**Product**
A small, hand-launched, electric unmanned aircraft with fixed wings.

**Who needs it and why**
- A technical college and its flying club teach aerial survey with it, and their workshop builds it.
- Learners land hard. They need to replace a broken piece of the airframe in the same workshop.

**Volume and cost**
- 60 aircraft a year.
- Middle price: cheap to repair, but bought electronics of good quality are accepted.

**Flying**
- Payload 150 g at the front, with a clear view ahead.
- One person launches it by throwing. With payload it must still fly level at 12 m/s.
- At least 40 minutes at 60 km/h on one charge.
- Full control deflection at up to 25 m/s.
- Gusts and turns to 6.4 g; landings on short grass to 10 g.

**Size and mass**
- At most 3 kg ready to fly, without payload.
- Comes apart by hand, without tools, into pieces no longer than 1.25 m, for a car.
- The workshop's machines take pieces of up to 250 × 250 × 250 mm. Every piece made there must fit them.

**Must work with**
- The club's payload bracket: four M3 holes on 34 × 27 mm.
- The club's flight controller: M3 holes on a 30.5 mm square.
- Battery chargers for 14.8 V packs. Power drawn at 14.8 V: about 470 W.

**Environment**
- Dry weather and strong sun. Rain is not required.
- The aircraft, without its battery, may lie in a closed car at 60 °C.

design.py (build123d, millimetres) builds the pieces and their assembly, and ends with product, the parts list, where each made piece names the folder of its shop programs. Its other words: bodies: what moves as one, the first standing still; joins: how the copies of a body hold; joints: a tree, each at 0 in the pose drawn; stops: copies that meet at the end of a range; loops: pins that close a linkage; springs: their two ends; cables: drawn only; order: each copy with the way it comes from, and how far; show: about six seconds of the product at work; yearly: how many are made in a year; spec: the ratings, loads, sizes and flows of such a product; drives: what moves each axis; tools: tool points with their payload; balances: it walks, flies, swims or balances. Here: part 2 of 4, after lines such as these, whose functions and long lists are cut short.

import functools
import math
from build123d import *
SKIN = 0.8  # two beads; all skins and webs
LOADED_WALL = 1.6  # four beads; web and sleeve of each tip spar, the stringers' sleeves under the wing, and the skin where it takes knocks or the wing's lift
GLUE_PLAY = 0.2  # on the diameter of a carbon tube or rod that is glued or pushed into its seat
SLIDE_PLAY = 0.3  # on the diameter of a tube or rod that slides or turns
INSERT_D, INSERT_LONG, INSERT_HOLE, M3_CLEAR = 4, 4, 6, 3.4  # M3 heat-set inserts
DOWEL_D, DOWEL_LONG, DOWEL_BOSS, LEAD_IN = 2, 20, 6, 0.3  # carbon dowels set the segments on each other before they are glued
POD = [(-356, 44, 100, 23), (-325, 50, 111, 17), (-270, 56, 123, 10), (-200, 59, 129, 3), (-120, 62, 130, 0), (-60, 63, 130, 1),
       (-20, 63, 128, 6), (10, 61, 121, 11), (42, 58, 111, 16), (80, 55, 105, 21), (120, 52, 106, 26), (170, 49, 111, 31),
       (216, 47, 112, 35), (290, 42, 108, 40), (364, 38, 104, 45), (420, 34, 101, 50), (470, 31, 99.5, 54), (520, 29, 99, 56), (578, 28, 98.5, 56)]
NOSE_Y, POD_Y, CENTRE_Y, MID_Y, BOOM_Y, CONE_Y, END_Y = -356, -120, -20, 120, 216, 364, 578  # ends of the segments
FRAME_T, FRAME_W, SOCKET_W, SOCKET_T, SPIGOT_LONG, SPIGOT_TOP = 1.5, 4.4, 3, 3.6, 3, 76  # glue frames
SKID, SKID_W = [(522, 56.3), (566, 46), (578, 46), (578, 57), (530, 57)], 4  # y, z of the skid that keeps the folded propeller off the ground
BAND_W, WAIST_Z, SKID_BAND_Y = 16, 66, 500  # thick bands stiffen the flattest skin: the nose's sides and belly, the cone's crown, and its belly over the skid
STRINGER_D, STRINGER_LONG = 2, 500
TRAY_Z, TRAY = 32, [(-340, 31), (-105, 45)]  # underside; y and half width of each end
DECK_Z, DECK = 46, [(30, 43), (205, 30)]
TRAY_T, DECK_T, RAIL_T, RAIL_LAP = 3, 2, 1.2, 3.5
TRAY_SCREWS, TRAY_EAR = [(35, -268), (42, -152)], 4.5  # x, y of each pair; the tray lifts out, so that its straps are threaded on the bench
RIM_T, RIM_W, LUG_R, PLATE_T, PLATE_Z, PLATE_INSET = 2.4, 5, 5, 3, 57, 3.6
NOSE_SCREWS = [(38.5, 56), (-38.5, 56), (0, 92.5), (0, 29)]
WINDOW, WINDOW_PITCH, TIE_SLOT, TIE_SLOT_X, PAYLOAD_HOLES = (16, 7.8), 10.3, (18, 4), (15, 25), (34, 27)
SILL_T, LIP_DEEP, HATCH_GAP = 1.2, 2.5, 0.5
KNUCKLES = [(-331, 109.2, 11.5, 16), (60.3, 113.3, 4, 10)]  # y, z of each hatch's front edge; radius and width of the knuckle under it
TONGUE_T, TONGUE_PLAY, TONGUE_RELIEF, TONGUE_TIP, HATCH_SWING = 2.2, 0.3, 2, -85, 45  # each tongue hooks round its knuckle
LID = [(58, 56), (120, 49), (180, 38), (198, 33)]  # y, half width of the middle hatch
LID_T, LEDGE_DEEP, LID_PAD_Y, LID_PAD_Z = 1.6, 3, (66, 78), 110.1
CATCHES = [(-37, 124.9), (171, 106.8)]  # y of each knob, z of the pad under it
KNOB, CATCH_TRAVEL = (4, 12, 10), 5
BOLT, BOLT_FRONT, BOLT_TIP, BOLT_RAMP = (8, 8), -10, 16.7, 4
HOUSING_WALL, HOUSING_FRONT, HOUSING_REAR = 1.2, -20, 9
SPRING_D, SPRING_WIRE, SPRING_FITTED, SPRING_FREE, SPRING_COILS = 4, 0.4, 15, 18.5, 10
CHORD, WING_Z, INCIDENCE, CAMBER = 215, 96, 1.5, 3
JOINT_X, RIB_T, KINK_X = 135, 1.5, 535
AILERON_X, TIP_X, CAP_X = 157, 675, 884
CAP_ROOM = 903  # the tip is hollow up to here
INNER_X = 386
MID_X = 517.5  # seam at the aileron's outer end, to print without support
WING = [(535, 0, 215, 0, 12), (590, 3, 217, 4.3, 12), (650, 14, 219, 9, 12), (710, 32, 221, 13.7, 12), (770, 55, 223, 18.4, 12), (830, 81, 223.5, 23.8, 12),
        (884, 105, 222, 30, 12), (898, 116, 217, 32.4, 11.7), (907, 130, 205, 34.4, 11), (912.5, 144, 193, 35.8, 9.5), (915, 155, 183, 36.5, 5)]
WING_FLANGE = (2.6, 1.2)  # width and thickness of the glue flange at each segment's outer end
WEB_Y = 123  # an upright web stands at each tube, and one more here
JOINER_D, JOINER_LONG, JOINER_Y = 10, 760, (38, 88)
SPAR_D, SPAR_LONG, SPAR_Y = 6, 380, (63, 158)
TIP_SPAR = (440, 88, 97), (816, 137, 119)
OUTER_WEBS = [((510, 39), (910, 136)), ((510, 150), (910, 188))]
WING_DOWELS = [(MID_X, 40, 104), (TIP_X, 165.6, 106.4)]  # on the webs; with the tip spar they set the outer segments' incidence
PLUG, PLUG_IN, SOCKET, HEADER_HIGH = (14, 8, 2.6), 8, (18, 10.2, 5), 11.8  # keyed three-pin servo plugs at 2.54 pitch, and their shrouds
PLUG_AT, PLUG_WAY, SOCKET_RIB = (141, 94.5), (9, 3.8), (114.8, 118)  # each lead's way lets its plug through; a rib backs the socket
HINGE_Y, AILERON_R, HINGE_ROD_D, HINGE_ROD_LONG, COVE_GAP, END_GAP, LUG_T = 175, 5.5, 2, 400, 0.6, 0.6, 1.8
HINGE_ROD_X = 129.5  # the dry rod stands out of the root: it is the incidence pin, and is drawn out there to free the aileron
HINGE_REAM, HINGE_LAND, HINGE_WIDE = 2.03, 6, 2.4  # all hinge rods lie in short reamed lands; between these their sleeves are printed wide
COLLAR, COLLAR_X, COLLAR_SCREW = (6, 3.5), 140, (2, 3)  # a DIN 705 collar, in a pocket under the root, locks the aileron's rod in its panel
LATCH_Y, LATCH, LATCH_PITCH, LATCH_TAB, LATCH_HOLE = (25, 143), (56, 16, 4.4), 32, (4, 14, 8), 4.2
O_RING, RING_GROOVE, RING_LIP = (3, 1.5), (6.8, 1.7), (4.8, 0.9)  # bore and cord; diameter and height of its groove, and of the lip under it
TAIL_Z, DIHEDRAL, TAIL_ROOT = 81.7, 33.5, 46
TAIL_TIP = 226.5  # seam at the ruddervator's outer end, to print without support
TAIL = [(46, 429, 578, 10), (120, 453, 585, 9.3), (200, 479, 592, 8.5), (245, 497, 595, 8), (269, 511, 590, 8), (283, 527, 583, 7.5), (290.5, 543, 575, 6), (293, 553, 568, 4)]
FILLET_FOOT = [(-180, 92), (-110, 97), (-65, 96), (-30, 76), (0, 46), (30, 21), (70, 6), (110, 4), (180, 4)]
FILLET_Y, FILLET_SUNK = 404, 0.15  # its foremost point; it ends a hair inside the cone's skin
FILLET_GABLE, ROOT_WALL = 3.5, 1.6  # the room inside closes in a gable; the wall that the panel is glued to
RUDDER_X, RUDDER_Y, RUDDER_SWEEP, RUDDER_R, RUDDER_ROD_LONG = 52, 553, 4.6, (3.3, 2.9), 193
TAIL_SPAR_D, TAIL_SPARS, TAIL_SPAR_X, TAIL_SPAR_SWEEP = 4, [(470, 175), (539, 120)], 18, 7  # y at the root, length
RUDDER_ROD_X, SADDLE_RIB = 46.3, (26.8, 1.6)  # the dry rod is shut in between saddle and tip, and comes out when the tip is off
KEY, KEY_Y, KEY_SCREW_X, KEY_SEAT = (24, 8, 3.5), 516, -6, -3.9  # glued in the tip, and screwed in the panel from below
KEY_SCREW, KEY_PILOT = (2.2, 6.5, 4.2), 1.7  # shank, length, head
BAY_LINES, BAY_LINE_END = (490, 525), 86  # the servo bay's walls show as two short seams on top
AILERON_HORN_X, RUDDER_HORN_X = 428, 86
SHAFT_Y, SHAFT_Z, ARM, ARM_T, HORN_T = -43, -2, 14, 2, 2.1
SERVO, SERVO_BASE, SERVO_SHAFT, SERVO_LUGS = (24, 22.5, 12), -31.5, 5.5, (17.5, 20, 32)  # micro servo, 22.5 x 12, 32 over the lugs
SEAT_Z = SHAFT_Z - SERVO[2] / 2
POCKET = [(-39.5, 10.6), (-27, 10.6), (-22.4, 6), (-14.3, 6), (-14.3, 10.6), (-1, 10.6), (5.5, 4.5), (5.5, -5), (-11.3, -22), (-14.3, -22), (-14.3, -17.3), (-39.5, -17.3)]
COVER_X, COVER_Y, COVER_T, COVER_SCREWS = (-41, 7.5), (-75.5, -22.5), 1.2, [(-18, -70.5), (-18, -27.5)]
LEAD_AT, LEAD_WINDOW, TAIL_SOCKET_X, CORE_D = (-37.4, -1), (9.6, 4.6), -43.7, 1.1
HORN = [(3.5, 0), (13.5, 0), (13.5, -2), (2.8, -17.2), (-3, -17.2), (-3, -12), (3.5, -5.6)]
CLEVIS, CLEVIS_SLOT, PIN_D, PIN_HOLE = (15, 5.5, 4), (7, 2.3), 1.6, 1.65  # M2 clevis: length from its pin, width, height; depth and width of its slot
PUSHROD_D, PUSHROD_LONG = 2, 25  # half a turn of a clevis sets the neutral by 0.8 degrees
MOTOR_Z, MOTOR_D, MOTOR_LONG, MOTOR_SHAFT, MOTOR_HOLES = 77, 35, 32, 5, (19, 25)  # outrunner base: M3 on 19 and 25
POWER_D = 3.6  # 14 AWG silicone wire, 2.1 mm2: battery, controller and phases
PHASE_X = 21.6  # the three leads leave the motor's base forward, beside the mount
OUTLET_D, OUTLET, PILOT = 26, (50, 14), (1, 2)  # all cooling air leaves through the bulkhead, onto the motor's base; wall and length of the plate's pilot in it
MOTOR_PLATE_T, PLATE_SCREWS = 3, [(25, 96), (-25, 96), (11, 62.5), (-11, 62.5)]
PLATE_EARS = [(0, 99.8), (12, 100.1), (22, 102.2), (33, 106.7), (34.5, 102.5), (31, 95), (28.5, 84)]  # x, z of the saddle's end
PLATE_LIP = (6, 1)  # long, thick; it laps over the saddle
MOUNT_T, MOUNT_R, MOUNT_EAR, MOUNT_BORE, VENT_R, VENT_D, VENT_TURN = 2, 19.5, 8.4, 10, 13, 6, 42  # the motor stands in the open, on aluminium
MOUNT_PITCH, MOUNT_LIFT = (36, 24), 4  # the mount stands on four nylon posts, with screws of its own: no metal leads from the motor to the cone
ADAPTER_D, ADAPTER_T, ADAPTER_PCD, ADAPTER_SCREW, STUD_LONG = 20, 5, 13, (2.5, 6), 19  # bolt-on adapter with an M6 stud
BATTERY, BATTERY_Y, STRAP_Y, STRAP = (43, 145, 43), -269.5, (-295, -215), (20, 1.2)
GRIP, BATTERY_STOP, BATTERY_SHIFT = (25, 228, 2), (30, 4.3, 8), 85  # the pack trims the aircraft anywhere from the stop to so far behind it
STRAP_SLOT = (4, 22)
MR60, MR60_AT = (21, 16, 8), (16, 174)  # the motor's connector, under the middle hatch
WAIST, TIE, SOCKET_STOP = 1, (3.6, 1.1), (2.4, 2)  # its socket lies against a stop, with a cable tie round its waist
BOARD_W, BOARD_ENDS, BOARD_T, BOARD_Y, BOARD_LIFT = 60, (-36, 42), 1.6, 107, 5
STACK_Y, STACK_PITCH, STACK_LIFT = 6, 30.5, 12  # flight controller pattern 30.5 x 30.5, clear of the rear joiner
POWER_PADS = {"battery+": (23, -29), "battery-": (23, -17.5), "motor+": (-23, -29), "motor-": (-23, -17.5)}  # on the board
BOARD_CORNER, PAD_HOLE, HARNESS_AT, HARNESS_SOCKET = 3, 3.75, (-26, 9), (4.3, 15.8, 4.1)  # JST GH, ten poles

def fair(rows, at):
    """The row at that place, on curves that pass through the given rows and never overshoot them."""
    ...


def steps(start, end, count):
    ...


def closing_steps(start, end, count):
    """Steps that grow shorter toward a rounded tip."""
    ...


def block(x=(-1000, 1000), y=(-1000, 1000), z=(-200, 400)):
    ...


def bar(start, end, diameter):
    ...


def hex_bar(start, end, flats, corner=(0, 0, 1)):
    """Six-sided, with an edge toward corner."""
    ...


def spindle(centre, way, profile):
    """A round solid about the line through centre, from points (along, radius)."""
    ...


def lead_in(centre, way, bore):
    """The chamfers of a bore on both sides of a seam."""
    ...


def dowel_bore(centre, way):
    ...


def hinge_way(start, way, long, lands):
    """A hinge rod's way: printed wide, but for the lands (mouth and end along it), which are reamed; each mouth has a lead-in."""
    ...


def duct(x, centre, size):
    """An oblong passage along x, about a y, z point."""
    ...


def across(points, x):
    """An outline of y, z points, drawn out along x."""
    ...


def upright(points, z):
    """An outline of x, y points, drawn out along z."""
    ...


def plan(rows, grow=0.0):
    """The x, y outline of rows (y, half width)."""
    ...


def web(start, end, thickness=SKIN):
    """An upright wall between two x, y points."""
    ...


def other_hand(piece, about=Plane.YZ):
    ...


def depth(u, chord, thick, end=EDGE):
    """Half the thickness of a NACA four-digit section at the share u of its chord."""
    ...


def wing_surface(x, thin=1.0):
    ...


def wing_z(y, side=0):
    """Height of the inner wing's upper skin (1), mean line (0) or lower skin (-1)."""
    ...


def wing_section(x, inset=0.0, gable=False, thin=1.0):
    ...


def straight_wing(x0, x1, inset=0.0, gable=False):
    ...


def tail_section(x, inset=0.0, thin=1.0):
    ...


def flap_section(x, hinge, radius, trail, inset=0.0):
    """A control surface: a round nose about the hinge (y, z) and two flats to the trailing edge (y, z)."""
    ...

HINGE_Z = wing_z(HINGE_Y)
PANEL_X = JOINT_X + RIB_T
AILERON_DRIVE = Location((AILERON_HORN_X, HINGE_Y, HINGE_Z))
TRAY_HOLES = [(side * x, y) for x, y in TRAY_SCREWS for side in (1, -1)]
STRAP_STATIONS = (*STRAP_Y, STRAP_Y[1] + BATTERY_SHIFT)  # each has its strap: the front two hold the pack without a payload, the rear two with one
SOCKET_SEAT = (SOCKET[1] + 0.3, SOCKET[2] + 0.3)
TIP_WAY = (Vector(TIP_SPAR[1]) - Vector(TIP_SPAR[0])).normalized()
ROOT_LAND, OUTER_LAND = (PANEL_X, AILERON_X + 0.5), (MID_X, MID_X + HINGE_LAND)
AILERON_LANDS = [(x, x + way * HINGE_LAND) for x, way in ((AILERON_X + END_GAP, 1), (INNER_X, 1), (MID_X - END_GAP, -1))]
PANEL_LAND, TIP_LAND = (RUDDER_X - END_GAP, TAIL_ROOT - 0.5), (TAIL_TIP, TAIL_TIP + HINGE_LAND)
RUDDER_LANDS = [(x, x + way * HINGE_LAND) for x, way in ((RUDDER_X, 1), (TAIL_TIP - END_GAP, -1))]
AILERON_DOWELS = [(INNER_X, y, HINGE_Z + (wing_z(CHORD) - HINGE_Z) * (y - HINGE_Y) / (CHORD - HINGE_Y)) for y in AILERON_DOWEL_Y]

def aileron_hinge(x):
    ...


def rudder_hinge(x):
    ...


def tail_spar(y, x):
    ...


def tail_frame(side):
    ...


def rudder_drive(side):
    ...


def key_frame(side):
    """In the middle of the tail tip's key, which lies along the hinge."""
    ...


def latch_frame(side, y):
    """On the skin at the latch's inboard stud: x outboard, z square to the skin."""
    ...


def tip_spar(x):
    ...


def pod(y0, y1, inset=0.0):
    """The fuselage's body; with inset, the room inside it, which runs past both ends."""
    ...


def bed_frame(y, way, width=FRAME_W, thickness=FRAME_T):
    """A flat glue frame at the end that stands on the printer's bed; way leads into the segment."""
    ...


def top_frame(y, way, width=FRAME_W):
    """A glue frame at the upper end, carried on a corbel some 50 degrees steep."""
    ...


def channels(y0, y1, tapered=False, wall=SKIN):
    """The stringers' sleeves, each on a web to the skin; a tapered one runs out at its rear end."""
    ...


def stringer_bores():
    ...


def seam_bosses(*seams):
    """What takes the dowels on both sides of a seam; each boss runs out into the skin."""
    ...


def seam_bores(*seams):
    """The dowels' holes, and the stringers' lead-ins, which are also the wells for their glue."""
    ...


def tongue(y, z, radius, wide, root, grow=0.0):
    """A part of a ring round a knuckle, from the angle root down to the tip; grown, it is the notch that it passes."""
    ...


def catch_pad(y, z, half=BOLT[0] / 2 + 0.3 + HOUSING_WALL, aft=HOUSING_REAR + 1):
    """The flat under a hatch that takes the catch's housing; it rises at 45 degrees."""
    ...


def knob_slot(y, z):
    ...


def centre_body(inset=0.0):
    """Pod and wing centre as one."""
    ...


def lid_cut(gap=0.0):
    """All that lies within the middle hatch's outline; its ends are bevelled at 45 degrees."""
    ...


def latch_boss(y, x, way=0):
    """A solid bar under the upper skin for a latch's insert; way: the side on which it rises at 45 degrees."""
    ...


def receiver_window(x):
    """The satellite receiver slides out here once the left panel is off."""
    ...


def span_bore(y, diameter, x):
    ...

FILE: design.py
@functools.cache
def make_middle_hatch():
    (front, rear), half = LID_PAD_Y, KNUCKLES[1][3] / 2
    with BuildPart() as room:
        add(centre_body(LID_T))
        add(catch_pad(*CATCHES[1]), mode=Mode.SUBTRACT)
        add(across([(front - 2.2, LID_PAD_Z + 2.2), (front, LID_PAD_Z), (rear, LID_PAD_Z), (rear, LID_PAD_Z + 2.2)], (-half, half)), mode=Mode.SUBTRACT)
    with BuildPart() as hatch:
        add(centre_body())
        add(lid_cut(HATCH_GAP) & block(y=(KNUCKLES[1][0], BOOM_Y)), mode=Mode.INTERSECT)
        add(room.part, mode=Mode.SUBTRACT)
        add(knob_slot(*CATCHES[1]), mode=Mode.SUBTRACT)
        width, crown, belly = fair(POD, LID[-1][0])
        high = (crown - belly) / 2
        with BuildSketch(mode=Mode.PRIVATE) as blunt:  # the bevel ends in a narrow land
            with Locations((0, LID[-1][0] - high)):
                Rectangle(200, 100, align=(Align.CENTER, Align.MIN))
                Ellipse(width, high - HATCH_GAP - 0.8, mode=Mode.SUBTRACT)
        extrude(blunt.sketch, amount=130, mode=Mode.SUBTRACT)
    return hatch.part


@functools.cache
def make_boom():
    with BuildPart() as room:
        add(pod(BOOM_Y, CONE_Y, SKIN))
        add(bed_frame(BOOM_Y, 1), mode=Mode.SUBTRACT)
        add(top_frame(CONE_Y, -1, SOCKET_W), mode=Mode.SUBTRACT)
        add(channels(BOOM_Y - 2, CONE_Y + 2), mode=Mode.SUBTRACT)
        add(seam_bosses(BOOM_Y, CONE_Y), mode=Mode.SUBTRACT)
    with BuildPart() as boom:
        add(pod(BOOM_Y, CONE_Y))
        add(room.part, mode=Mode.SUBTRACT)
        add(stringer_bores(), mode=Mode.SUBTRACT)
        add(seam_bores(BOOM_Y, CONE_Y), mode=Mode.SUBTRACT)
    return boom.part


def in_tail(side, point):
    return (tail_frame(side) * Location((side * point.X, point.Y, point.Z))).position


def fillet_line(turn, inset):
    """Start, corner and foot of one line of a root fillet: it leaves the panel along its skin, and lands flat on the cone."""
    def on_panel(x, angle):
        lead, trail, thick = fair(TAIL, x)
        u = (1 - math.cos(math.radians(angle))) / 2
        return Vector(x, lead + u * (END_Y + 0.3 - lead), math.copysign(depth(u, trail - lead, thick), angle))

    def on_cone(y, angle):
        width, crown, belly = fair(POD, y)
        return Vector(width * math.sin(math.radians(angle)), y, (crown + belly + (crown - belly) * math.cos(math.radians(angle))) / 2)

    start, inward = on_panel(TAIL_ROOT, turn), on_panel(TAIL_ROOT, turn) - on_panel(TAIL_ROOT + 1, turn)
    if inset:
        start -= Vector(1, 0, 0).cross(on_panel(TAIL_ROOT, turn) - on_panel(TAIL_ROOT, turn * 0.999)).normalized() * math.copysign(inset, turn)
        start.Z = math.copysign(max(start.Z * math.copysign(1, turn), 0.1), turn)
    y, (angle,) = FILLET_Y + (1 - math.cos(math.radians(turn))) / 2 * (END_Y + 0.3 - FILLET_Y), fair(FILLET_FOOT, turn)
    foot = on_cone(y, angle)
    normal = (on_cone(y, angle + 0.1) - foot).cross(on_cone(y + 0.1, angle) - foot).normalized()
    foot -= normal * (FILLET_SUNK + 1.3 * inset)
    start, inward = in_tail(1, start), in_tail(1, start + inward) - in_tail(1, start)
    return start, start + inward * ((foot - start).dot(normal) / inward.dot(normal)), foot


def root_fillets(inset=0.0):
    """From each panel's root to the cone. With inset: the rooms inside, whose noses are gables."""
    def outline(points):
        spline = lambda run: Edge.make_spline(run, parameters=list(range(len(run))))
        if not inset:
            return Wire([spline(points), Edge.make_line(points[-1], points[0])])
        lower, upper = points[:len(points) // 2], points[len(points) // 2:]
        ridge = (lower[-1] + upper[0]) / 2
        ridge += (2 * ridge - lower[-2] - upper[1]).normalized() * FILLET_GABLE
        return Wire([spline(lower), Edge.make_line(lower[-1], ridge), Edge.make_line(ridge, upper[0]), spline(upper), Edge.make_line(upper[-1], lower[0])])

    turns = steps(-168, -24, 12) + steps(24, 168, 12) if inset else steps(-180, 180, 32)
    lines = [fillet_line(turn, inset) for turn in turns]
    sections = [outline([a * (1 - t) ** 2 + b * (2 * t * (1 - t)) + c * t**2 for a, b, c in lines]) for t in steps(0, 1, 6)]
    core = outline([Vector(1, foot.Y, TAIL_Z + 4 * math.sin(math.radians(turn / 2))) for turn, (*_, foot) in zip(turns, lines)])
    left = Solid(Shell([Face(sections[0]), *Shell.make_loft(sections).faces(), *Shell.make_loft([sections[-1], core], ruled=True).faces(), Face(core)]))
    return [left, left.mirror(Plane.YZ)]


def outlet(inset=0.0):
    """The way out for the air, and the way in for the motor's plug and leads."""
    with BuildSketch() as opening:
        Circle(OUTLET_D / 2 - inset)
        RectangleRounded(OUTLET[0] - 2 * inset, OUTLET[1] - 2 * inset, 2 - inset)
    return opening.sketch


@functools.cache
def make_tail_cone():
    with BuildPart() as hollow:
        add(root_fillets(SKIN + 0.05))
        add(block(y=(END_Y - INSERT_HOLE - 2, END_Y + 5)), mode=Mode.SUBTRACT)
        for side in (1, -1):
            add(tail_frame(side) * block((side * (TAIL_ROOT - ROOT_WALL), side * 60), z=(-15, 15)), mode=Mode.SUBTRACT)
    with BuildPart() as room:
        add(pod(CONE_Y, END_Y, SKIN))
        add(hollow.part)
        add(block(y=(END_Y - 2.4, END_Y + 5)), mode=Mode.SUBTRACT)
        add(top_frame(CONE_Y, 1, SOCKET_W), mode=Mode.SUBTRACT)
        for y, z in ((CONE_Y, (MOTOR_Z, 120)), (SKID_BAND_Y, (0, MOTOR_Z))):
            add(block((-BAND_W / 2, BAND_W / 2), (y, END_Y), z) - pod(CONE_Y, END_Y, LOADED_WALL), mode=Mode.SUBTRACT)
        add(channels(CONE_Y - 2, CENTRE_Y + STRINGER_LONG + 26, tapered=True), mode=Mode.SUBTRACT)
        for side in (1, -1):
            add(tail_frame(side) * block((side * SADDLE_RIB[0], side * sum(SADDLE_RIB)), (455, END_Y), (-30, 20)), mode=Mode.SUBTRACT)
            pad = [(side * (TAIL_SOCKET_X - SOCKET[0] + x), LEAD_AT[0] + y) for x, y in ((0.2, -10), (-1.8, -7), (-1.8, 7), (0.2, 10))]  # under the servo's socket
            add(tail_frame(side) * rudder_drive(side) * upright(pad, (LEAD_AT[1] - 4, LEAD_AT[1] + 4)), mode=Mode.SUBTRACT)
        add([bar((x, END_Y - INSERT_HOLE - 1.5, z), (x, END_Y, z), 10) for x, z in PLATE_SCREWS], mode=Mode.SUBTRACT)
        add(seam_bosses(CONE_Y), mode=Mode.SUBTRACT)
    with BuildPart() as cone:
        add(pod(CONE_Y, END_Y))
        add([root & block(y=(CONE_Y, END_Y)) for root in root_fillets()])
        add(across(SKID, (-SKID_W / 2, SKID_W / 2)))
        add(room.part, mode=Mode.SUBTRACT)
        extrude(Plane.XZ.offset(-END_Y) * Location((0, MOTOR_Z)) * outlet(), amount=INSERT_HOLE + 2, mode=Mode.SUBTRACT)
        add([bar((x, END_Y - INSERT_HOLE, z), (x, END_Y, z), INSERT_D) for x, z in PLATE_SCREWS], mode=Mode.SUBTRACT)
        add(stringer_bores(), mode=Mode.SUBTRACT)
        add(seam_bores(CONE_Y), mode=Mode.SUBTRACT)
        for side in (1, -1):
            for y, _ in TAIL_SPARS:
                add(bar(in_tail(side, tail_spar(y, TAIL_SPAR_X)), in_tail(side, tail_spar(y, TAIL_ROOT + 2)), TAIL_SPAR_D + GLUE_PLAY), mode=Mode.SUBTRACT)
            for depth_in, size in ((SOCKET[0] + 6, PLUG_WAY), (SOCKET[0], SOCKET_SEAT)):  # the servo's socket stands on the saddle's rib
                add(tail_frame(side) * rudder_drive(side) * duct((side * (TAIL_SOCKET_X - depth_in), side * (TAIL_SOCKET_X + 3)), LEAD_AT, size), mode=Mode.SUBTRACT)
    return cone.part


# ---------------------------------------------------------------- hatch catches, plates and trays

@functools.cache
def make_catch_bolt():
    """Origin: the middle of the knob, on the hatch's pad."""
    (wide, high), (knob_w, knob_long, knob_high) = BOLT, KNOB
    with BuildPart() as bolt:
        with BuildSketch(Plane.YZ):  # the 60 degree ramp rides over the frame as the hatch is pressed shut
            Polygon((BOLT_FRONT, -0.1), (BOLT_FRONT, -0.1 - high), (BOLT_TIP - BOLT_RAMP, -0.1 - high), (BOLT_TIP, -0.9), (BOLT_TIP, -0.1), align=None)
        extrude(amount=wide / 2, both=True)
        with BuildSketch(Plane.YZ) as knob:
            with Locations((0, -1)):
                Rectangle(knob_long, knob_high + 1, align=(Align.CENTER, Align.MIN))
            fillet(knob.vertices().group_by(Axis.Y)[-1], 2)
        extrude(amount=knob_w / 2, both=True)
        with Locations(Plane.XZ.offset(-BOLT_FRONT).location * Location((0, -0.1 - high / 2))):  # seat of the spring
            Hole(SPRING_D / 2 + 0.15, SPRING_FITTED + HOUSING_FRONT - BOLT_FRONT)
    return bolt.part


@functools.cache
def make_catch_housing():
    half, deep = BOLT[0] / 2 + 0.3, BOLT[1] + 0.4
    with BuildPart() as housing:
        add(block((-half - HOUSING_WALL, half + HOUSING_WALL), (HOUSING_FRONT - HOUSING_WALL, HOUSING_REAR), (-deep - HOUSING_WALL, 0)))
        add(block((-half, half), (HOUSING_FRONT + 3, HOUSING_REAR), (-deep, 0)), mode=Mode.SUBTRACT)
        seat = SPRING_D / 2 + 0.3
        add(block((-seat, seat), (HOUSING_FRONT, HOUSING_REAR), (-0.1 - BOLT[1] / 2 - seat, 0)), mode=Mode.SUBTRACT)
    return housing.part


@functools.cache
def make_catch_spring():
    with BuildPart() as spring:
        with BuildSketch():
            Circle(SPRING_D / 2)
            Circle(SPRING_D / 2 - SPRING_WIRE, mode=Mode.SUBTRACT)
        extrude(amount=SPRING_FITTED)
    return spring.part


@functools.cache
def make_hatch_tongue():
    """The middle hatch's: a hook with a foot that is glued on."""
    y, z, radius, wide = KNUCKLES[1]
    with BuildPart() as hook:
        add(tongue(*KNUCKLES[1], root=-20) & block(z=(0, LID_PAD_Z)))
        add(block((-wide / 2, wide / 2), (y + radius, LID_PAD_Y[1]), (LID_PAD_Z - TONGUE_T, LID_PAD_Z)))
    return hook.part


@functools.cache
def make_nose_plate():
    """Air inlet and payload plate; z points aft from its face, y down."""
    width, crown, belly = fair(POD, NOSE_Y + RIM_T)
    screws = [(x, PLATE_Z - z) for x, z in NOSE_SCREWS]
    with BuildPart() as plate:
        with BuildSketch():
            with Locations((0, PLATE_Z - (crown + belly) / 2)):
                Ellipse(width - PLATE_INSET, (crown - belly) / 2 - PLATE_INSET)
        extrude(amount=PLATE_T)
        with BuildSketch():
            with Locations(*screws):
                Circle(INSERT_D)
        extrude(amount=INSERT_LONG + 1)
        with BuildSketch():
            with GridLocations(0, WINDOW_PITCH, 1, 5):
                RectangleRounded(*WINDOW, 1)
            with Locations(*[(side * x, 0) for x in TIE_SLOT_X for side in (1, -1)]):
                SlotOverall(*TIE_SLOT, rotation=90)
            with GridLocations(*PAYLOAD_HOLES, 2, 2):
                Circle(M3_CLEAR / 2)
            with Locations(*screws):
                Circle(INSERT_D / 2)
        extrude(amount=INSERT_LONG + 1, mode=Mode.SUBTRACT)
    return plate.part


PLATE_HOLES = [(x, MOTOR_Z - z) for x, z in PLATE_SCREWS]
MOUNT_HOLES = [(x * MOUNT_PITCH[0] / 2, y * MOUNT_PITCH[1] / 2) for y in (-1, 1) for x in (1, -1)]
MOTOR_SCREWS = [(MOTOR_HOLES[0] / 2, 0), (-MOTOR_HOLES[0] / 2, 0), (0, MOTOR_HOLES[1] / 2), (0, -MOTOR_HOLES[1] / 2)]


@functools.cache
def make_motor_plate():
    """Origin on the shaft, at the cone's end; z points aft, y down."""
    width, crown, belly = POD[-1][1:]
    ears = [(x, MOTOR_Z - z) for x, z in PLATE_EARS]
    crown_line = [(-x, y) for x, y in ears[3:0:-1]] + ears[:4]
    with BuildPart() as plate:
        with BuildSketch():
            with BuildLine():
                Spline(crown_line)
                for side in (1, -1):
                    Line(*[(side * x, y) for x, y in ears[3:5]])
                    Spline([(side * x, y) for x, y in ears[4:]])
                lower = [(width * math.cos(a), MOTOR_Z - (crown + belly) / 2 + (crown - belly) / 2 * math.sin(a)) for a in steps(0, math.pi, 8)]
                Spline([ears[-1], *lower, (-ears[-1][0], ears[-1][1])])
            make_face()
        extrude(amount=MOTOR_PLATE_T)
        with BuildSketch():  # the posts
            with Locations(*MOUNT_HOLES):
                Circle(INSERT_D)
        extrude(amount=MOTOR_PLATE_T + MOUNT_LIFT)
        extrude(outlet(0.2), amount=-PILOT[1])
        extrude(outlet(0.2 + PILOT[0]), amount=MOTOR_PLATE_T, both=True, mode=Mode.SUBTRACT)
        with Locations(*PLATE_HOLES):
            Hole(M3_CLEAR / 2)
        with Locations(*[(x, y, MOTOR_PLATE_T + MOUNT_LIFT) for x, y in MOUNT_HOLES]):
            Hole(INSERT_D / 2, INSERT_HOLE - 0.5)
        with BuildSketch():
            with BuildLine():
                under = [(x * 0.99, y + PLATE_LIP[1]) for x, y in crown_line]
                Spline(crown_line)
                Spline(under)
                for k in (0, -1):
                    Line(crown_line[k], under[k])
            make_face()
        extrude(amount=PLATE_LIP[0], dir=(0, 0, -1))
    return plate.part


@functools.cache
def make_motor_mount():
    """Origin on the shaft, on the plate's posts; z points aft, y down."""
    with BuildPart() as mount:
        with BuildSketch() as outline:
            Circle(MOUNT_R)
            for x, y in MOUNT_HOLES:
                SlotCenterPoint((x / 2, y / 2), (x, y), MOUNT_EAR)
            fillet([v for v in outline.vertices() if abs(math.hypot(v.X, v.Y) - MOUNT_R) < 0.01 and abs(v.Y) > 0.01], 2)
            Circle(MOUNT_BORE / 2, mode=Mode.SUBTRACT)
            with Locations(*MOTOR_SCREWS, *MOUNT_HOLES):
                Circle(M3_CLEAR / 2, mode=Mode.SUBTRACT)
            with PolarLocations(VENT_R, 4, VENT_TURN):  # cooling air leaves through the motor
                Circle(VENT_D / 2, mode=Mode.SUBTRACT)
        extrude(amount=MOUNT_T)
    return mount.part


def tie_slots(size, place):
    """For the cable tie round a power socket."""
    (x, y), inner = place, size[0] / 2 - WAIST
    return [block((x + side * inner, x + side * (inner + TIE[1] + 0.4)), (y + (size[1] - TIE[0]) / 2 - 0.2, y + (size[1] + TIE[0]) / 2 + 0.2)) for side in (1, -1)]


def socket_stop(size, place, floor):
    (x, y), (long, high) = place, SOCKET_STOP
    return block((x - size[0] / 2, x + size[0] / 2), (y + size[1], y + size[1] + long), (0, floor + high))


@functools.cache
def make_battery_tray():
    with BuildPart() as tray:
        with BuildSketch() as outline:
            Polygon(*plan(TRAY), align=None)
            fillet(outline.vertices(), 3)
            with Locations(*TRAY_HOLES):
                Circle(TRAY_EAR)
                Circle(M3_CLEAR / 2, mode=Mode.SUBTRACT)
            with Locations(*[(side * (BATTERY[0] + STRAP_SLOT[0] - 0.6) / 2, y) for y in STRAP_STATIONS for side in (1, -1)]):
                RectangleRounded(*STRAP_SLOT, 1, mode=Mode.SUBTRACT)
        extrude(amount=TRAY_T)
        front, (wide, long, high) = BATTERY_Y - BATTERY[1] / 2 - 0.2, BATTERY_STOP
        add(block((-wide / 2, wide / 2), (front - 1, TRAY[0][0]), (0, TRAY_T)))
        with BuildSketch():  # the pack's foremost place; tape and straps hold it wherever it lies
            with Locations((0, front)):
                RectangleRounded(wide, long, 1, align=(Align.CENTER, Align.MAX))
        extrude(amount=TRAY_T + high)
    return tray.part


STACK = [(x * STACK_PITCH / 2, BOARD_Y + STACK_Y + y * STACK_PITCH / 2) for x in (1, -1) for y in (1, -1)]


@functools.cache
def make_avionics_deck():
    with BuildPart() as deck:
        with BuildSketch() as outline:
            Polygon(*plan(DECK), align=None)
            fillet(outline.vertices(), 3)
            with Locations((0, BOARD_Y + STACK_Y)):
                RectangleRounded(20, 60, 5, mode=Mode.SUBTRACT)
            with Locations((0, BOARD_Y - 22)), GridLocations(52, 0, 2, 1):
                RectangleRounded(8, 70, 3, mode=Mode.SUBTRACT)
        extrude(amount=DECK_T)
        add(socket_stop(MR60, MR60_AT, DECK_T))
        add(tie_slots(MR60, MR60_AT), mode=Mode.SUBTRACT)
        with BuildSketch():
            with Locations(*STACK):
                Circle(INSERT_D)
        extrude(amount=DECK_T + BOARD_LIFT)
        with Locations(*[(x, y, DECK_T + BOARD_LIFT) for x, y in STACK]):
            Hole(INSERT_D / 2, INSERT_HOLE)
    return deck.part


@functools.cache
def make_power_board():
    with BuildPart() as board:
        with BuildSketch():
            with Locations((0, sum(BOARD_ENDS) / 2)):
                RectangleRounded(BOARD_W, BOARD_ENDS[1] - BOARD_ENDS[0], BOARD_CORNER)
            with Locations((0, STACK_Y)), GridLocations(STACK_PITCH, STACK_PITCH, 2, 2):
                Circle(1.6, mode=Mode.SUBTRACT)
            with Locations(*POWER_PADS.values()):
                Circle(PAD_HOLE / 2, mode=Mode.SUBTRACT)
        extrude(amount=BOARD_T)
    return board.part


# ---------------------------------------------------------------- wing

def span_hex(y, flats, x):
    return hex_bar((x[0], y, wing_z(y)), (x[1], y, wing_z(y)), flats)


def wing_tubes(joiners=True):
    """The place of each tube along the chord, and its bore."""
    return [(y, SPAR_D + GLUE_PLAY) for y in SPAR_Y] + [(y, JOINER_D + SLIDE_PLAY) for y in JOINER_Y if joiners]


def wing_room(x0, x1, joiners=True):
    """The cells of the straight wing, ahead of the hinge: upright webs carry the tubes' sleeves."""
    with BuildPart() as room:
        with BuildSketch(Plane.YZ.offset(x0)):
            add(Plane.YZ.to_local_coords(Face(wing_section(0, SKIN))))
            with Locations(*[(y, WING_Z) for y in (*SPAR_Y, WEB_Y, *JOINER_Y[:2 if joiners else 1])]):  # past the joiners, the tip spar's web stands for the second one's
                Rectangle(SKIN, 60, mode=Mode.SUBTRACT)
            for y, flats in wing_tubes(joiners):
                with Locations((y, wing_z(y))):
                    RegularPolygon(flats / 2 + SKIN, 6, major_radius=False, rotation=90, mode=Mode.SUBTRACT)
            with Locations((HINGE_Y - AILERON_R - COVE_GAP - SKIN, WING_Z)):  # the cove's wall
                Rectangle(60, 60, align=(Align.MIN, Align.CENTER), mode=Mode.SUBTRACT)
        extrude(amount=x1 - x0)
    return room.part


def tube_bores(joiners=True):
    bores = [span_hex(y, SPAR_D + GLUE_PLAY, (JOINT_X, MID_X + 1)) for y in SPAR_Y]
    return bores + [span_hex(y, JOINER_D + SLIDE_PLAY, (0, INNER_X + 1)) for y in JOINER_Y if joiners]


def hinge_bore(*lands):
    return hinge_way(aileron_hinge(HINGE_ROD_X), (1, 0, 0), HINGE_ROD_LONG + 0.3, [[x - HINGE_ROD_X for x in land] for land in lands])

def collar_pocket():
    """Open to the underside; the collar bears on its inboard wall, and the outboard one is a gable."""
    half, x0, x1 = COLLAR[0] / 2 + 0.2, COLLAR_X - 0.1, COLLAR_X + COLLAR[1] + 0.2
    return upright([(x0, HINGE_Y - half), (x1, HINGE_Y - half), (x1 + half, HINGE_Y), (x1, HINGE_Y + half), (x0, HINGE_Y + half)], (HINGE_Z - 10, HINGE_Z + half))


def cove():
    """The aileron's room in the wing."""
    radius, lip = AILERON_R + COVE_GAP, HINGE_Y - 3.6
    high = math.sqrt(radius**2 - (HINGE_Y - lip) ** 2)
    point = lambda y, z: (JOINT_X, y, HINGE_Z + z)
    rim = Wire.make_polygon([point(lip, high), point(lip, 20), point(240, 20), point(240, -20), point(lip, -20), point(lip, -high)], close=False)
    arc = Edge.make_three_point_arc(point(lip, -high), point(HINGE_Y - radius, 0), point(lip, high))
    return Solid.extrude(Face(Wire([*rim.edges(), arc])), (MID_X + 1 - JOINT_X, 0, 0))


def bay_pad():
    return block((-60, COVER_X[1]), COVER_Y, (SEAT_Z, SEAT_Z + 4.8))


def bay_walls():
    """What stays solid round a servo's pocket: it grows from the printer's bed and closes in a gable."""
    front, rear = min(y for _, y in POCKET) - 1.2, max(y for _, y in POCKET) + 1.2
    outline = [(-60, rear), (-0.5, rear), (6.7, 5), (6.7, -5.5), (-10.8, front), (-60, front)]
    walls = upright([(x, y + SHAFT_Y) for x, y in outline], (SEAT_Z - 1, SEAT_Z + SERVO[2] + 1.1))
    return walls.fuse(*[block((-60, x + 4.2), (y - 4.6, y + 4.6), (SEAT_Z - 1, SEAT_Z + INSERT_HOLE + 1)) for x, y in COVER_SCREWS])


def bay_cuts():
    cuts = [upright([(x, y + SHAFT_Y) for x, y in POCKET], (SEAT_Z - 3, SEAT_Z + SERVO[2] + 0.1)), duct((-60, SERVO_BASE), LEAD_AT, LEAD_WINDOW)]
    return cuts + [bar((x, y, SEAT_Z - 1), (x, y, SEAT_Z + INSERT_HOLE), INSERT_D) for x, y in COVER_SCREWS]


def hinge_lug_outline(grow=0.0):
    spar, hinge = Vector(SPAR_Y[1], wing_z(SPAR_Y[1])), Vector(HINGE_Y, HINGE_Z)
    with BuildSketch(Plane.YZ) as lug:
        with Locations(spar):
            Circle(SPAR_D / 2 + 2 + grow)
        with Locations(hinge):
            Circle(HINGE_ROD_D / 2 + 1.7 + grow)
        SlotCenterPoint((spar + hinge) / 2, hinge, 3.6 + 2 * grow)
    return lug.sketch


@functools.cache
def make_hinge_lug():
    """Ties the middle of the hinge rod to the rear spar."""
    with BuildPart() as lug:
        extrude(hinge_lug_outline(), amount=LUG_T)
        add([span_bore(SPAR_Y[1], SPAR_D + GLUE_PLAY, (-1, 5)), span_bore(HINGE_Y, HINGE_REAM, (-1, 5))], mode=Mode.SUBTRACT)
        add([lead_in(aileron_hinge(x), (1, 0, 0), HINGE_REAM) for x in (0, LUG_T)], mode=Mode.SUBTRACT)
    return lug.part


@functools.cache
def make_root_rib():
    with BuildPart() as rib:
        add(straight_wing(0, RIB_T))
        add([span_bore(y, JOINER_D + SLIDE_PLAY, (-1, 5)) for y in JOINER_Y], mode=Mode.SUBTRACT)
        add([duct((-1, 5), PLUG_AT, SOCKET_SEAT), receiver_window((-1, 5)), span_bore(HINGE_Y, HINGE_ROD_D + SLIDE_PLAY, (-1, 5))], mode=Mode.SUBTRACT)
        add([lead_in((x, HINGE_Y, HINGE_Z), (1, 0, 0), HINGE_ROD_D + SLIDE_PLAY) for x in (0, RIB_T)], mode=Mode.SUBTRACT)
    return rib.part


@functools.cache
def make_left_inner_wing():
    with BuildPart() as room:
        add(wing_room(PANEL_X + 1.2, INNER_X + 1))
        add([latch_boss(y, (JOINT_X, AILERON_X - 0.5)) for y in LATCH_Y], mode=Mode.SUBTRACT)
        add(top_ring(INNER_X), mode=Mode.SUBTRACT)
        add(web_heads(), mode=Mode.SUBTRACT)
    with BuildPart() as wing:
        add(straight_wing(AILERON_X, INNER_X))
        add(cove(), mode=Mode.SUBTRACT)
        add(straight_wing(PANEL_X, AILERON_X))
        add(room.part, mode=Mode.SUBTRACT)
        add([*tube_bores(), hinge_bore(ROOT_LAND), collar_pocket(), duct((JOINT_X, PANEL_X + 2), PLUG_AT, SOCKET_SEAT)], mode=Mode.SUBTRACT)
        extrude(hinge_lug_outline(0.15).moved(Location((INNER_X - LUG_T - 0.6, 0, 0))), amount=5, mode=Mode.SUBTRACT)
        for y in LATCH_Y:
            with Locations(latch_frame(1, y) * Location((LATCH_PITCH, 0))):
                Hole(INSERT_D / 2, INSERT_HOLE + 0.5)
    return wing.part


def tip_spar_bore(wall=0.0):
    return hex_bar(tip_spar(INNER_X - 5), tip_spar(TIP_SPAR[1][0] + (3 if wall else 1)), SPAR_D + GLUE_PLAY + 2 * wall)


def tip_spar_web():
    start, end = tip_spar(INNER_X - 4), tip_spar(CAP_ROOM + 5)
    return web((start.X, start.Y), (end.X, end.Y), LOADED_WALL) + tip_spar_bore(LOADED_WALL)


def dowel_boss(centre):
    """Round a wing dowel; it grows from a web, and runs out into one."""
    reach, radius = DOWEL_LONG / 2 + 1.5, DOWEL_BOSS / 2
    return spindle(centre, TIP_WAY, [(-reach - 4, 0), (-reach - 4, 0.2), (-reach, radius), (reach, radius), (reach + 4, 0.2), (reach + 4, 0)])


@functools.cache
def make_left_mid_wing():
    floor = [tip_spar(TIP_SPAR[0][0] - x) for x in (1.8, 0.3)]  # stops the tip spar
    with BuildPart() as room:
        add(wing_room(INNER_X - 1, MID_X + 1, joiners=False))
        add(AILERON_DRIVE * bay_walls(), mode=Mode.SUBTRACT)
        add(tip_spar_web(), mode=Mode.SUBTRACT)
        add([floor_ring(INNER_X), dowel_boss(WING_DOWELS[0])], mode=Mode.SUBTRACT)
        add(top_ring(MID_X), mode=Mode.SUBTRACT)
    with BuildPart() as wing:
        add(straight_wing(INNER_X, MID_X))
        add(AILERON_DRIVE * bay_pad() & block((INNER_X, MID_X)))
        add(room.part, mode=Mode.SUBTRACT)
        add([cove(), *tube_bores(joiners=False), tip_spar_bore() - bar(*floor, 2 * SPAR_D), dowel_bore(WING_DOWELS[0], TIP_WAY)], mode=Mode.SUBTRACT)
        add([lead_in((INNER_X, y, wing_z(y)), (1, 0, 0), SPAR_D + GLUE_PLAY + 0.1) for y in SPAR_Y], mode=Mode.SUBTRACT)
        add([AILERON_DRIVE * cut for cut in bay_cuts()], mode=Mode.SUBTRACT)
    return wing.part


def outer_webs():
    return [*(web(a, b) for a, b in OUTER_WEBS), tip_spar_web()]


def floor_ring(x):
    """A glue flange round the end that stands on the bed."""
    return block((x - 2, x + 0.9)) - Solid.extrude(Face(wing_section(x, 3.2, gable=True)).moved(Location((-3, 0, 0))), (6, 0, 0))


def top_ring(x):
    """A glue flange round the upper end, carried on a corbel."""
    (wide, thick), foot = WING_FLANGE, x - WING_FLANGE[1] - 1.5 * WING_FLANGE[0]
    mouth = wing_section(x, wide)
    bore = Solid.make_loft([wing_section(foot, SKIN / 2), mouth.moved(Location((-thick, 0, 0))), mouth.moved(Location((3, 0, 0)))], ruled=True)
    return block((foot + 0.1, x + 2)) - bore


def web_heads():
    """The inner segment's webs and sleeves flare into its glue flange, below the hinge lug's pocket."""
    wide, thick = WING_FLANGE[0], WING_FLANGE[1] + LUG_T + 0.6
    flare = lambda half: [(-thick - wide, half - wide / 2), (-thick, half), (2, half)]
    webs = [upright([(INNER_X + x, y + side * half) for side in (1, -1) for x, half in flare(wide / 2 + 0.1)[::side]], (80, 120)) for y in (*SPAR_Y, *JOINER_Y, WEB_Y)]
    return webs + [spindle((INNER_X, y, wing_z(y)), (1, 0, 0), [(-thick - wide, 0), *flare(flats / 2 + 2), (2, 0)]) for y, flats in wing_tubes()]


@functools.cache
def make_left_outer_wing():
    stations = steps(KINK_X, TIP_X, 4)
    with BuildPart() as room:
        add(straight_wing(MID_X - 1, KINK_X, SKIN))
        loft([Face(wing_section(x, SKIN + 0.01 * (x > KINK_X))) for x in [*stations[:-1], TIP_X + 1]])
        add(outer_webs(), mode=Mode.SUBTRACT)
        add([floor_ring(MID_X), top_ring(TIP_X)], mode=Mode.SUBTRACT)
        add([dowel_boss(centre) for centre in WING_DOWELS], mode=Mode.SUBTRACT)
        add(block((MID_X - 2, KINK_X - 1), (HINGE_Y - 6, HINGE_Y + 3)), mode=Mode.SUBTRACT)  # takes the hinge rod's end
    with BuildPart() as wing:
        add(straight_wing(MID_X, KINK_X))
        loft([Face(wing_section(x)) for x in stations])
        add(room.part, mode=Mode.SUBTRACT)
        add([tip_spar_bore(), hinge_bore(OUTER_LAND), *(dowel_bore(centre, TIP_WAY) for centre in WING_DOWELS)], mode=Mode.SUBTRACT)
    return wing.part


@functools.cache
def make_left_wing_tip():
    stations = steps(TIP_X, CAP_X, 4)
    with BuildPart() as room:
        loft([Face(wing_section(x, SKIN + 0.06)) for x in [TIP_X - 1, *stations[1:]]])
        loft([Face(wing_section(x, SKIN + 0.06 + 0.02 * (x - CAP_X))) for x in steps(CAP_X, CAP_ROOM, 3)])
        add(outer_webs(), mode=Mode.SUBTRACT)
        add(floor_ring(TIP_X), mode=Mode.SUBTRACT)
        add(dowel_boss(WING_DOWELS[1]), mode=Mode.SUBTRACT)
        ridge = wing_surface(CAP_ROOM)(0.35, 0)[1]  # the cells close in a gable
        gable = [(-20, 22), (-1, 1), (-1, -1), (-20, -22), (9, -22), (9, 22)]
        add(Solid.extrude(Face(Wire.make_polygon([(CAP_ROOM + x, 0, ridge + z) for x, z in gable])), (0, 300, 0)), mode=Mode.SUBTRACT)
    with BuildPart() as tip:
        loft([Face(wing_section(x)) for x in stations])
        loft([Face(wing_section(x)) for x in closing_steps(CAP_X, WING[-1][0], 8)])
        add(room.part, mode=Mode.SUBTRACT)
        add([tip_spar_bore(), dowel_bore(WING_DOWELS[1], TIP_WAY)], mode=Mode.SUBTRACT)
    return tip.part


def horn_slot():
    return block((-HORN_T / 2 - 0.15, HORN_T / 2 + 0.15), (HORN[0][0] - 0.15, HORN[1][0] + 0.15), (-12, 0))


def aileron_pillar(x, y, z):
    """Round a dowel at the aileron's seam; it grows from both skins."""
    reach = DOWEL_LONG / 2 + 3
    outline = [(x + side * along, y - 2.4, z + side * up) for side in (1, -1) for along, up in ((reach + 8, -7), (reach, 0), (reach + 8, 7))]
    return Solid.extrude(Face(Wire.make_polygon(outline)), (0, 4.8, 0))


def aileron(x0, x1, room_x, lands, sleeve_x, solids=()):
    section = lambda x, inset=0.0: Face(flap_section(x, (HINGE_Y, HINGE_Z), AILERON_R, (CHORD, wing_z(CHORD)), inset))
    with BuildPart() as room:
        extrude(section(room_x[0], SKIN), amount=room_x[1] - room_x[0], dir=(1, 0, 0))
        flank = [(1.8, AILERON_R - 0.3), (SKIN / 2, AILERON_R - 1.7), (SKIN / 2, 1.7 - AILERON_R), (1.8, 0.3 - AILERON_R)]  # the web flares into the skins
        spar = across([(HINGE_Y + s * y, HINGE_Z + s * z) for s in (1, -1) for y, z in flank], (0, 600))
        add([span_hex(HINGE_Y, HINGE_WIDE + 2 * SKIN, (0, 600)), spar, *solids, *(aileron_pillar(*centre) for centre in AILERON_DOWELS)], mode=Mode.SUBTRACT)
    with BuildPart() as flap:
        extrude(section(x0), amount=x1 - x0, dir=(1, 0, 0))
        add(room.part, mode=Mode.SUBTRACT)
        add([hinge_bore(*lands), span_hex(HINGE_Y, HINGE_WIDE, sleeve_x), *(dowel_bore(centre, (1, 0, 0)) for centre in AILERON_DOWELS)], mode=Mode.SUBTRACT)
    return flap.part


@functools.cache
def make_left_inner_aileron():
    notch = (INNER_X - LUG_T - 1.2, INNER_X + 1)
    with BuildPart() as flap:
        add(aileron(AILERON_X + END_GAP, INNER_X, (AILERON_X + END_GAP + 0.9, INNER_X + 1), AILERON_LANDS[:1], (AILERON_LANDS[0][1] + 1, INNER_X + 1)))
        add(span_bore(HINGE_Y, HINGE_ROD_D + 4.4, notch), mode=Mode.SUBTRACT)
        add(across([(HINGE_Y + 2, HINGE_Z), (HINGE_Y - 6, HINGE_Z + 10), (HINGE_Y - 6, HINGE_Z - 10)], notch), mode=Mode.SUBTRACT)
    return flap.part


@functools.cache
def make_left_outer_aileron():
    seat = upright([(AILERON_HORN_X - 3, HINGE_Y), (AILERON_HORN_X + 20, HINGE_Y), (AILERON_HORN_X + 3, HINGE_Y + 16), (AILERON_HORN_X - 3, HINGE_Y + 16)], (0, 200))
    with BuildPart() as flap:
        add(aileron(INNER_X, MID_X - END_GAP, (INNER_X - 1, MID_X - END_GAP - 0.9), AILERON_LANDS[1:], (AILERON_LANDS[1][1] + 1, AILERON_LANDS[2][1] - 1), [seat]))
        add(AILERON_DRIVE * horn_slot(), mode=Mode.SUBTRACT)
    return flap.part


@functools.cache
def make_wing_latch():
    """Origin under the inboard hole. The holes' walls take the panel's pull from the balls."""
    (long, wide, high), (tab_w, tab_long, tab_high) = LATCH, LATCH_TAB
    (groove_d, groove_high), (lip_d, lip_high) = RING_GROOVE, RING_LIP
    with BuildPart() as latch:
        with BuildSketch():
            with Locations((LATCH_PITCH / 2, 0)):
                RectangleRounded(long, wide, 2.5)
        extrude(amount=high)
        with BuildSketch(Plane.YZ.offset(LATCH_PITCH / 2)) as tab:
            Rectangle(tab_long, high + tab_high, align=(Align.CENTER, Align.MIN))
            fillet(tab.vertices().group_by(Axis.Y)[-1], 2.5)
        extrude(amount=tab_w / 2, both=True)
        roof = lip_high + groove_high
        seat = [(0, 0), (0, lip_d / 2 + LEAD_IN), (LEAD_IN, lip_d / 2), (lip_high, lip_d / 2), (lip_high, groove_d / 2), (roof, groove_d / 2),
                (roof, LATCH_HOLE / 2), (high, LATCH_HOLE / 2), (high, 0)]
        add([spindle((x, 0, 0), (0, 0, 1), seat) for x in (0, LATCH_PITCH)], mode=Mode.SUBTRACT)
    return latch.part


# ---------------------------------------------------------------- tail

def rudder_radius(x):
    return RUDDER_R[0] + (RUDDER_R[1] - RUDDER_R[0]) * (x - RUDDER_X) / (TAIL_TIP - RUDDER_X)


def rudder_rod_bore(*lands):
    start, way = rudder_hinge(RUDDER_ROD_X), (rudder_hinge(1) - rudder_hinge(0)).normalized()
    return hinge_way(start, way, RUDDER_ROD_LONG + 0.3, [[(rudder_hinge(x) - start).dot(way) for x in land] for land in lands])


def key_pocket():
    long, wide, thick = KEY
    return key_frame(1) * duct((-long / 2 - 0.3, long / 2 + 0.3), (0, 0), (wide + GLUE_PLAY, thick + GLUE_PLAY))


def key_block():
    """What stays solid round the key; it grows from a web."""
    reach, half = KEY[0] / 2 + 2, KEY[1] / 2 + 2.4
    return upright([(TAIL_TIP + x, KEY_Y + y) for x, y in ((-reach - 8, 0), (-reach, -half), (reach, -half), (reach, half), (-reach, half))], (-9, 9))


def behind_hinge(ahead, x):
    """All that lies aft of a line so far ahead of the ruddervator's hinge."""
    return upright([(x[0], rudder_hinge(x[0]).Y - ahead), (x[1], rudder_hinge(x[1]).Y - ahead), (x[1], 650), (x[0], 650)], (-20, 20))


@functools.cache
def make_left_tail_panel():
    stations = steps(TAIL_ROOT, TAIL_TIP, 4)
    with BuildPart() as room:
        loft([Face(tail_section(x, SKIN + 0.03)) for x in [TAIL_ROOT + 0.9, *stations[1:-1], TAIL_TIP + 1]])
        add(behind_hinge(RUDDER_R[0] + COVE_GAP + SKIN, (0, 300)), mode=Mode.SUBTRACT)
        for y, long in TAIL_SPARS:
            start, end = tail_spar(y, 0), tail_spar(y, TAIL_SPAR_X + long + 2)
            add(web((start.X, start.Y), (end.X, end.Y)) + hex_bar(start, end, TAIL_SPAR_D + GLUE_PLAY + 2 * SKIN), mode=Mode.SUBTRACT)
        add(rudder_drive(1) * bay_walls(), mode=Mode.SUBTRACT)
        add(block((0, RUDDER_HORN_X + 9), (BAY_LINES[0] - 4, BAY_LINES[1] + 1.5)), mode=Mode.SUBTRACT)
        add(web((RUDDER_HORN_X, KEY_Y), (300, KEY_Y)), mode=Mode.SUBTRACT)
        add(key_block(), mode=Mode.SUBTRACT)
    with BuildPart() as panel:
        loft([Face(tail_section(x)) for x in stations])
        add(rudder_drive(1) * bay_pad() & block((TAIL_ROOT, TAIL_TIP)))
        add(room.part, mode=Mode.SUBTRACT)
        add(behind_hinge(2, (RUDDER_X - END_GAP, 300)), mode=Mode.SUBTRACT)
        start, end = rudder_hinge(RUDDER_X - 3), rudder_hinge(TAIL_TIP + 3)
        hollow = Solid.make_cone(rudder_radius(start.X) + 0.45, rudder_radius(end.X) + 0.45, (end - start).length, Plane(origin=start, z_dir=end - start))
        add(hollow & block((RUDDER_X - END_GAP, 300)), mode=Mode.SUBTRACT)
        add([hex_bar(tail_spar(y, 0), tail_spar(y, TAIL_SPAR_X + long), TAIL_SPAR_D + GLUE_PLAY) for y, long in TAIL_SPARS], mode=Mode.SUBTRACT)
        add([rudder_rod_bore(PANEL_LAND), key_pocket()], mode=Mode.SUBTRACT)
        shank, long, head = KEY_SCREW
        for top, diameter in ((KEY_SEAT + long + 0.6, shank + 0.2), (KEY_SEAT, head + 0.6)):
            add(key_frame(1) * bar((KEY_SCREW_X, 0, -9), (KEY_SCREW_X, 0, top), diameter), mode=Mode.SUBTRACT)
        add([rudder_drive(1) * cut & block((0, RUDDER_HORN_X + 8.5)) for cut in bay_cuts()], mode=Mode.SUBTRACT)  # the pocket's roof is level on the printer
        for y in BAY_LINES:
            top = lambda x: depth((y - fair(TAIL, x)[0]) / (fair(TAIL, x)[1] - fair(TAIL, x)[0]), fair(TAIL, x)[1] - fair(TAIL, x)[0], fair(TAIL, x)[2])
            add(bar((TAIL_ROOT + 2, y - 1.4, top(TAIL_ROOT + 2) + 0.2), (BAY_LINE_END, y - 0.1, top(BAY_LINE_END) + 0.2), 1), mode=Mode.SUBTRACT)
    return panel.part


@functools.cache
def make_tail_tip():
    hinge = rudder_hinge(TAIL_TIP).Y
    with BuildPart() as room:
        loft([Face(tail_section(x, SKIN + 0.1, thin)) for x, thin in ((TAIL_TIP - 1, 1), (241, 1), (255, 0.98), (268, 0.9))])
        add([web((0, hinge + 0.5), (300, hinge + 0.5), 5) & block((0, TAIL_TIP + 14.5)), key_block()], mode=Mode.SUBTRACT)
        add(web((0, (KEY_Y + hinge) / 2), (300, (KEY_Y + hinge) / 2)), mode=Mode.SUBTRACT)
    with BuildPart() as tip:
        loft([Face(tail_section(x)) for x in closing_steps(TAIL_TIP, TAIL[-1][0], 14)])
        add(room.part, mode=Mode.SUBTRACT)
        add([rudder_rod_bore(TIP_LAND), key_pocket()], mode=Mode.SUBTRACT)
    return tip.part


@functools.cache
def make_tip_key():
    with BuildPart() as key:
        with BuildSketch() as outline:
            Rectangle(*KEY[:2])
            chamfer(outline.vertices(), 1)
            with Locations((KEY_SCREW_X, 0)):
                Circle(KEY_PILOT / 2, mode=Mode.SUBTRACT)
        extrude(amount=KEY[2] / 2, both=True)
    return key.part


@functools.cache
def make_left_ruddervator():
    section = lambda x, inset=0.0: Face(flap_section(x, (rudder_hinge(x).Y, 0), rudder_radius(x), (fair(TAIL, x)[1], 0), inset))
    x0, x1 = RUDDER_X, TAIL_TIP - END_GAP
    with BuildPart() as room:
        loft([section(RUDDER_HORN_X + 4, SKIN), section(x1 + 1, SKIN)], ruled=True)
        add(behind_hinge(-2.2, (0, 300)), mode=Mode.INTERSECT)
    with BuildPart() as flap:
        loft([section(x0), section(x1)], ruled=True)
        add([room.part, rudder_rod_bore(*RUDDER_LANDS), rudder_drive(1) * horn_slot()], mode=Mode.SUBTRACT)
        add(hex_bar(rudder_hinge(RUDDER_LANDS[0][1] + 1), rudder_hinge(RUDDER_LANDS[1][1] - 1), HINGE_WIDE), mode=Mode.SUBTRACT)
    return flap.part


def make_right_inner_wing():
    return other_hand(make_left_inner_wing())


def make_right_mid_wing():
    return other_hand(make_left_mid_wing())


def make_right_outer_wing():
    return other_hand(make_left_outer_wing())


def make_right_wing_tip():
    return other_hand(make_left_wing_tip())


def make_right_inner_aileron():
    return other_hand(make_left_inner_aileron())


def make_right_outer_aileron():
    return other_hand(make_left_outer_aileron())


def make_right_tail_panel():
    return other_hand(make_left_tail_panel())


def make_right_ruddervator():
    return other_hand(make_left_ruddervator())


# ---------------------------------------------------------------- servo drive

@functools.cache
def make_servo_cover():
    """Flat, so that it serves either side turned over; origin in its middle plane, under the horn."""
    with BuildPart() as cover:
        with BuildSketch():
            with Locations((sum(COVER_X) / 2, sum(COVER_Y) / 2)):
                RectangleRounded(COVER_X[1] - COVER_X[0], COVER_Y[1] - COVER_Y[0], 3)
            with Locations((0, SHAFT_Y)):
                RectangleRounded(ARM_T + 1.6, 20, 1, mode=Mode.SUBTRACT)
            with Locations(*COVER_SCREWS):
                Circle(M3_CLEAR / 2, mode=Mode.SUBTRACT)
        extrude(amount=COVER_T / 2, both=True)
    return cover.part


@functools.cache
def make_horn():
    with BuildPart() as horn:
        with BuildSketch(Plane.YZ) as outline:
            Polygon(*HORN[::-1], align=None)
            fillet(outline.vertices().group_by(Axis.Y)[0], 1.5)
            with Locations((0, -ARM)):
                Circle(PIN_HOLE / 2, mode=Mode.SUBTRACT)
        extrude(amount=HORN_T / 2, both=True)
    return horn.part


# ---------------------------------------------------------------- bought parts

def servo_case():
    """Origin on the shaft, in the arm's middle plane."""
    (high, long, thick), (lug0, lug1, over) = SERVO, SERVO_LUGS
    with BuildPart() as case:
        add(block((SERVO_BASE, SERVO_BASE + high), (-long / 2 - SERVO_SHAFT, long / 2 - SERVO_SHAFT), (-thick / 2, thick / 2)))
        add(block((SERVO_BASE + lug0, SERVO_BASE + lug1), (-over / 2 - SERVO_SHAFT, over / 2 - SERVO_SHAFT), (-thick / 2, thick / 2)))
        add(bar((SERVO_BASE + high - 1, 0, 0), (-2.5, 0, 0), 11))
        add(bar((SERVO_BASE + high - 1, -6.5, 0), (-4.5, -6.5, 0), 5))
        add(bar((-8, 0, 0), (0, 0, 0), 4.9), mode=Mode.SUBTRACT)
    return case.part


def servo_arm():
    with BuildPart() as arm:
        with BuildSketch(Plane.YZ):
            Circle(3.4)
            with Locations((0, -ARM)):
                Circle(2.2)
            make_hull()
            with Locations((0, -ARM), (0, 3 - ARM)):
                Circle(PIN_HOLE / 2, mode=Mode.SUBTRACT)
        extrude(amount=ARM_T / 2, both=True)
        add([bar((-7.95, 0, 0), (0, 0, 0), 4.8), bar((-2.45, 0, 0), (0, 0, 0), 6.4), bar((0, 0, 0), (2.2, 0, 0), 4)])
    return arm.part


def clevis():
    """Origin in the middle of its pin, which lies along x; the rod screws in from -y."""
    (long, wide, high), (deep, gap) = CLEVIS, CLEVIS_SLOT
    with BuildPart() as fork:
        add([block((-wide / 2, wide / 2), (-deep - 2, 0), (-high / 2, high / 2)), bar((-wide / 2, 0, 0), (wide / 2, 0, 0), high)])
        add(bar((0, -long, 0), (0, -deep, 0), high - 0.2))
        add([block((-gap / 2, gap / 2), (-deep, high)), bar((0, -long, 0), (0, 0, 0), PUSHROD_D), bar((-wide, 0, 0), (wide, 0, 0), PIN_D)], mode=Mode.SUBTRACT)
    return fork.part


def clevis_pin():
    """Plain where the horn runs on it, and threaded in the far cheek."""
    with BuildPart() as pin:
        add(turned([(0, -CLEVIS[1]), (PIN_D / 2 - 0.2, -CLEVIS[1]), (PIN_D / 2, 0.2 - CLEVIS[1]), (PIN_D / 2, 0), (1.5, 0), (1.5, 1.6), (0, 1.6)]))
        with BuildSketch(Plane.XY.offset(1.6)):
            RegularPolygon(0.75, 6, major_radius=False)
        extrude(amount=-0.9, mode=Mode.SUBTRACT)
    return pin.part


def nut(d, flats, high, collar=0.0):
    """ISO 4032, or ISO 7040 with the collar that holds its nylon ring."""
    with BuildPart() as part:
        with BuildSketch():
            RegularPolygon(flats / 2, 6, major_radius=False)
        extrude(amount=high)
        if collar:
            add(turned([(0, high), (0.47 * flats, high), (0.4 * flats, high + collar), (0, high + collar)]))
        Hole(d / 2)
    return part.part


def turned(profile):
    """A part about z, from r, z points."""
    with BuildPart() as part:
        with BuildSketch(Plane.XZ):
            Polygon(*profile, align=None)
        revolve(axis=Axis.Z)
    return part.part


def motor_stator():
    """Origin on the base, which bears on the mount; z points aft."""
    r, bore = MOTOR_D / 2, MOTOR_SHAFT / 2 + 0.03
    with BuildPart() as stator:
        add(turned([(bore, 0), (bore, 26), (14, 26), (14, 7), (r, 6), (r, 2), (r - 2, 0)]))
        add(block((r - 2, PHASE_X + POWER_D / 2), (-1.5 * POWER_D, 1.5 * POWER_D), (2, 6)))  # the three leads leave here
        with Locations(*MOTOR_SCREWS):
            Hole(1.5, 5.5)
        with PolarLocations(VENT_R, 4, VENT_TURN):  # the air passes along the windings
            Hole(2.5)
    return stator.part


ADAPTER_HOLES = [(ADAPTER_PCD / 2 * math.cos(a), ADAPTER_PCD / 2 * math.sin(a)) for a in map(math.radians, range(45, 360, 90))]
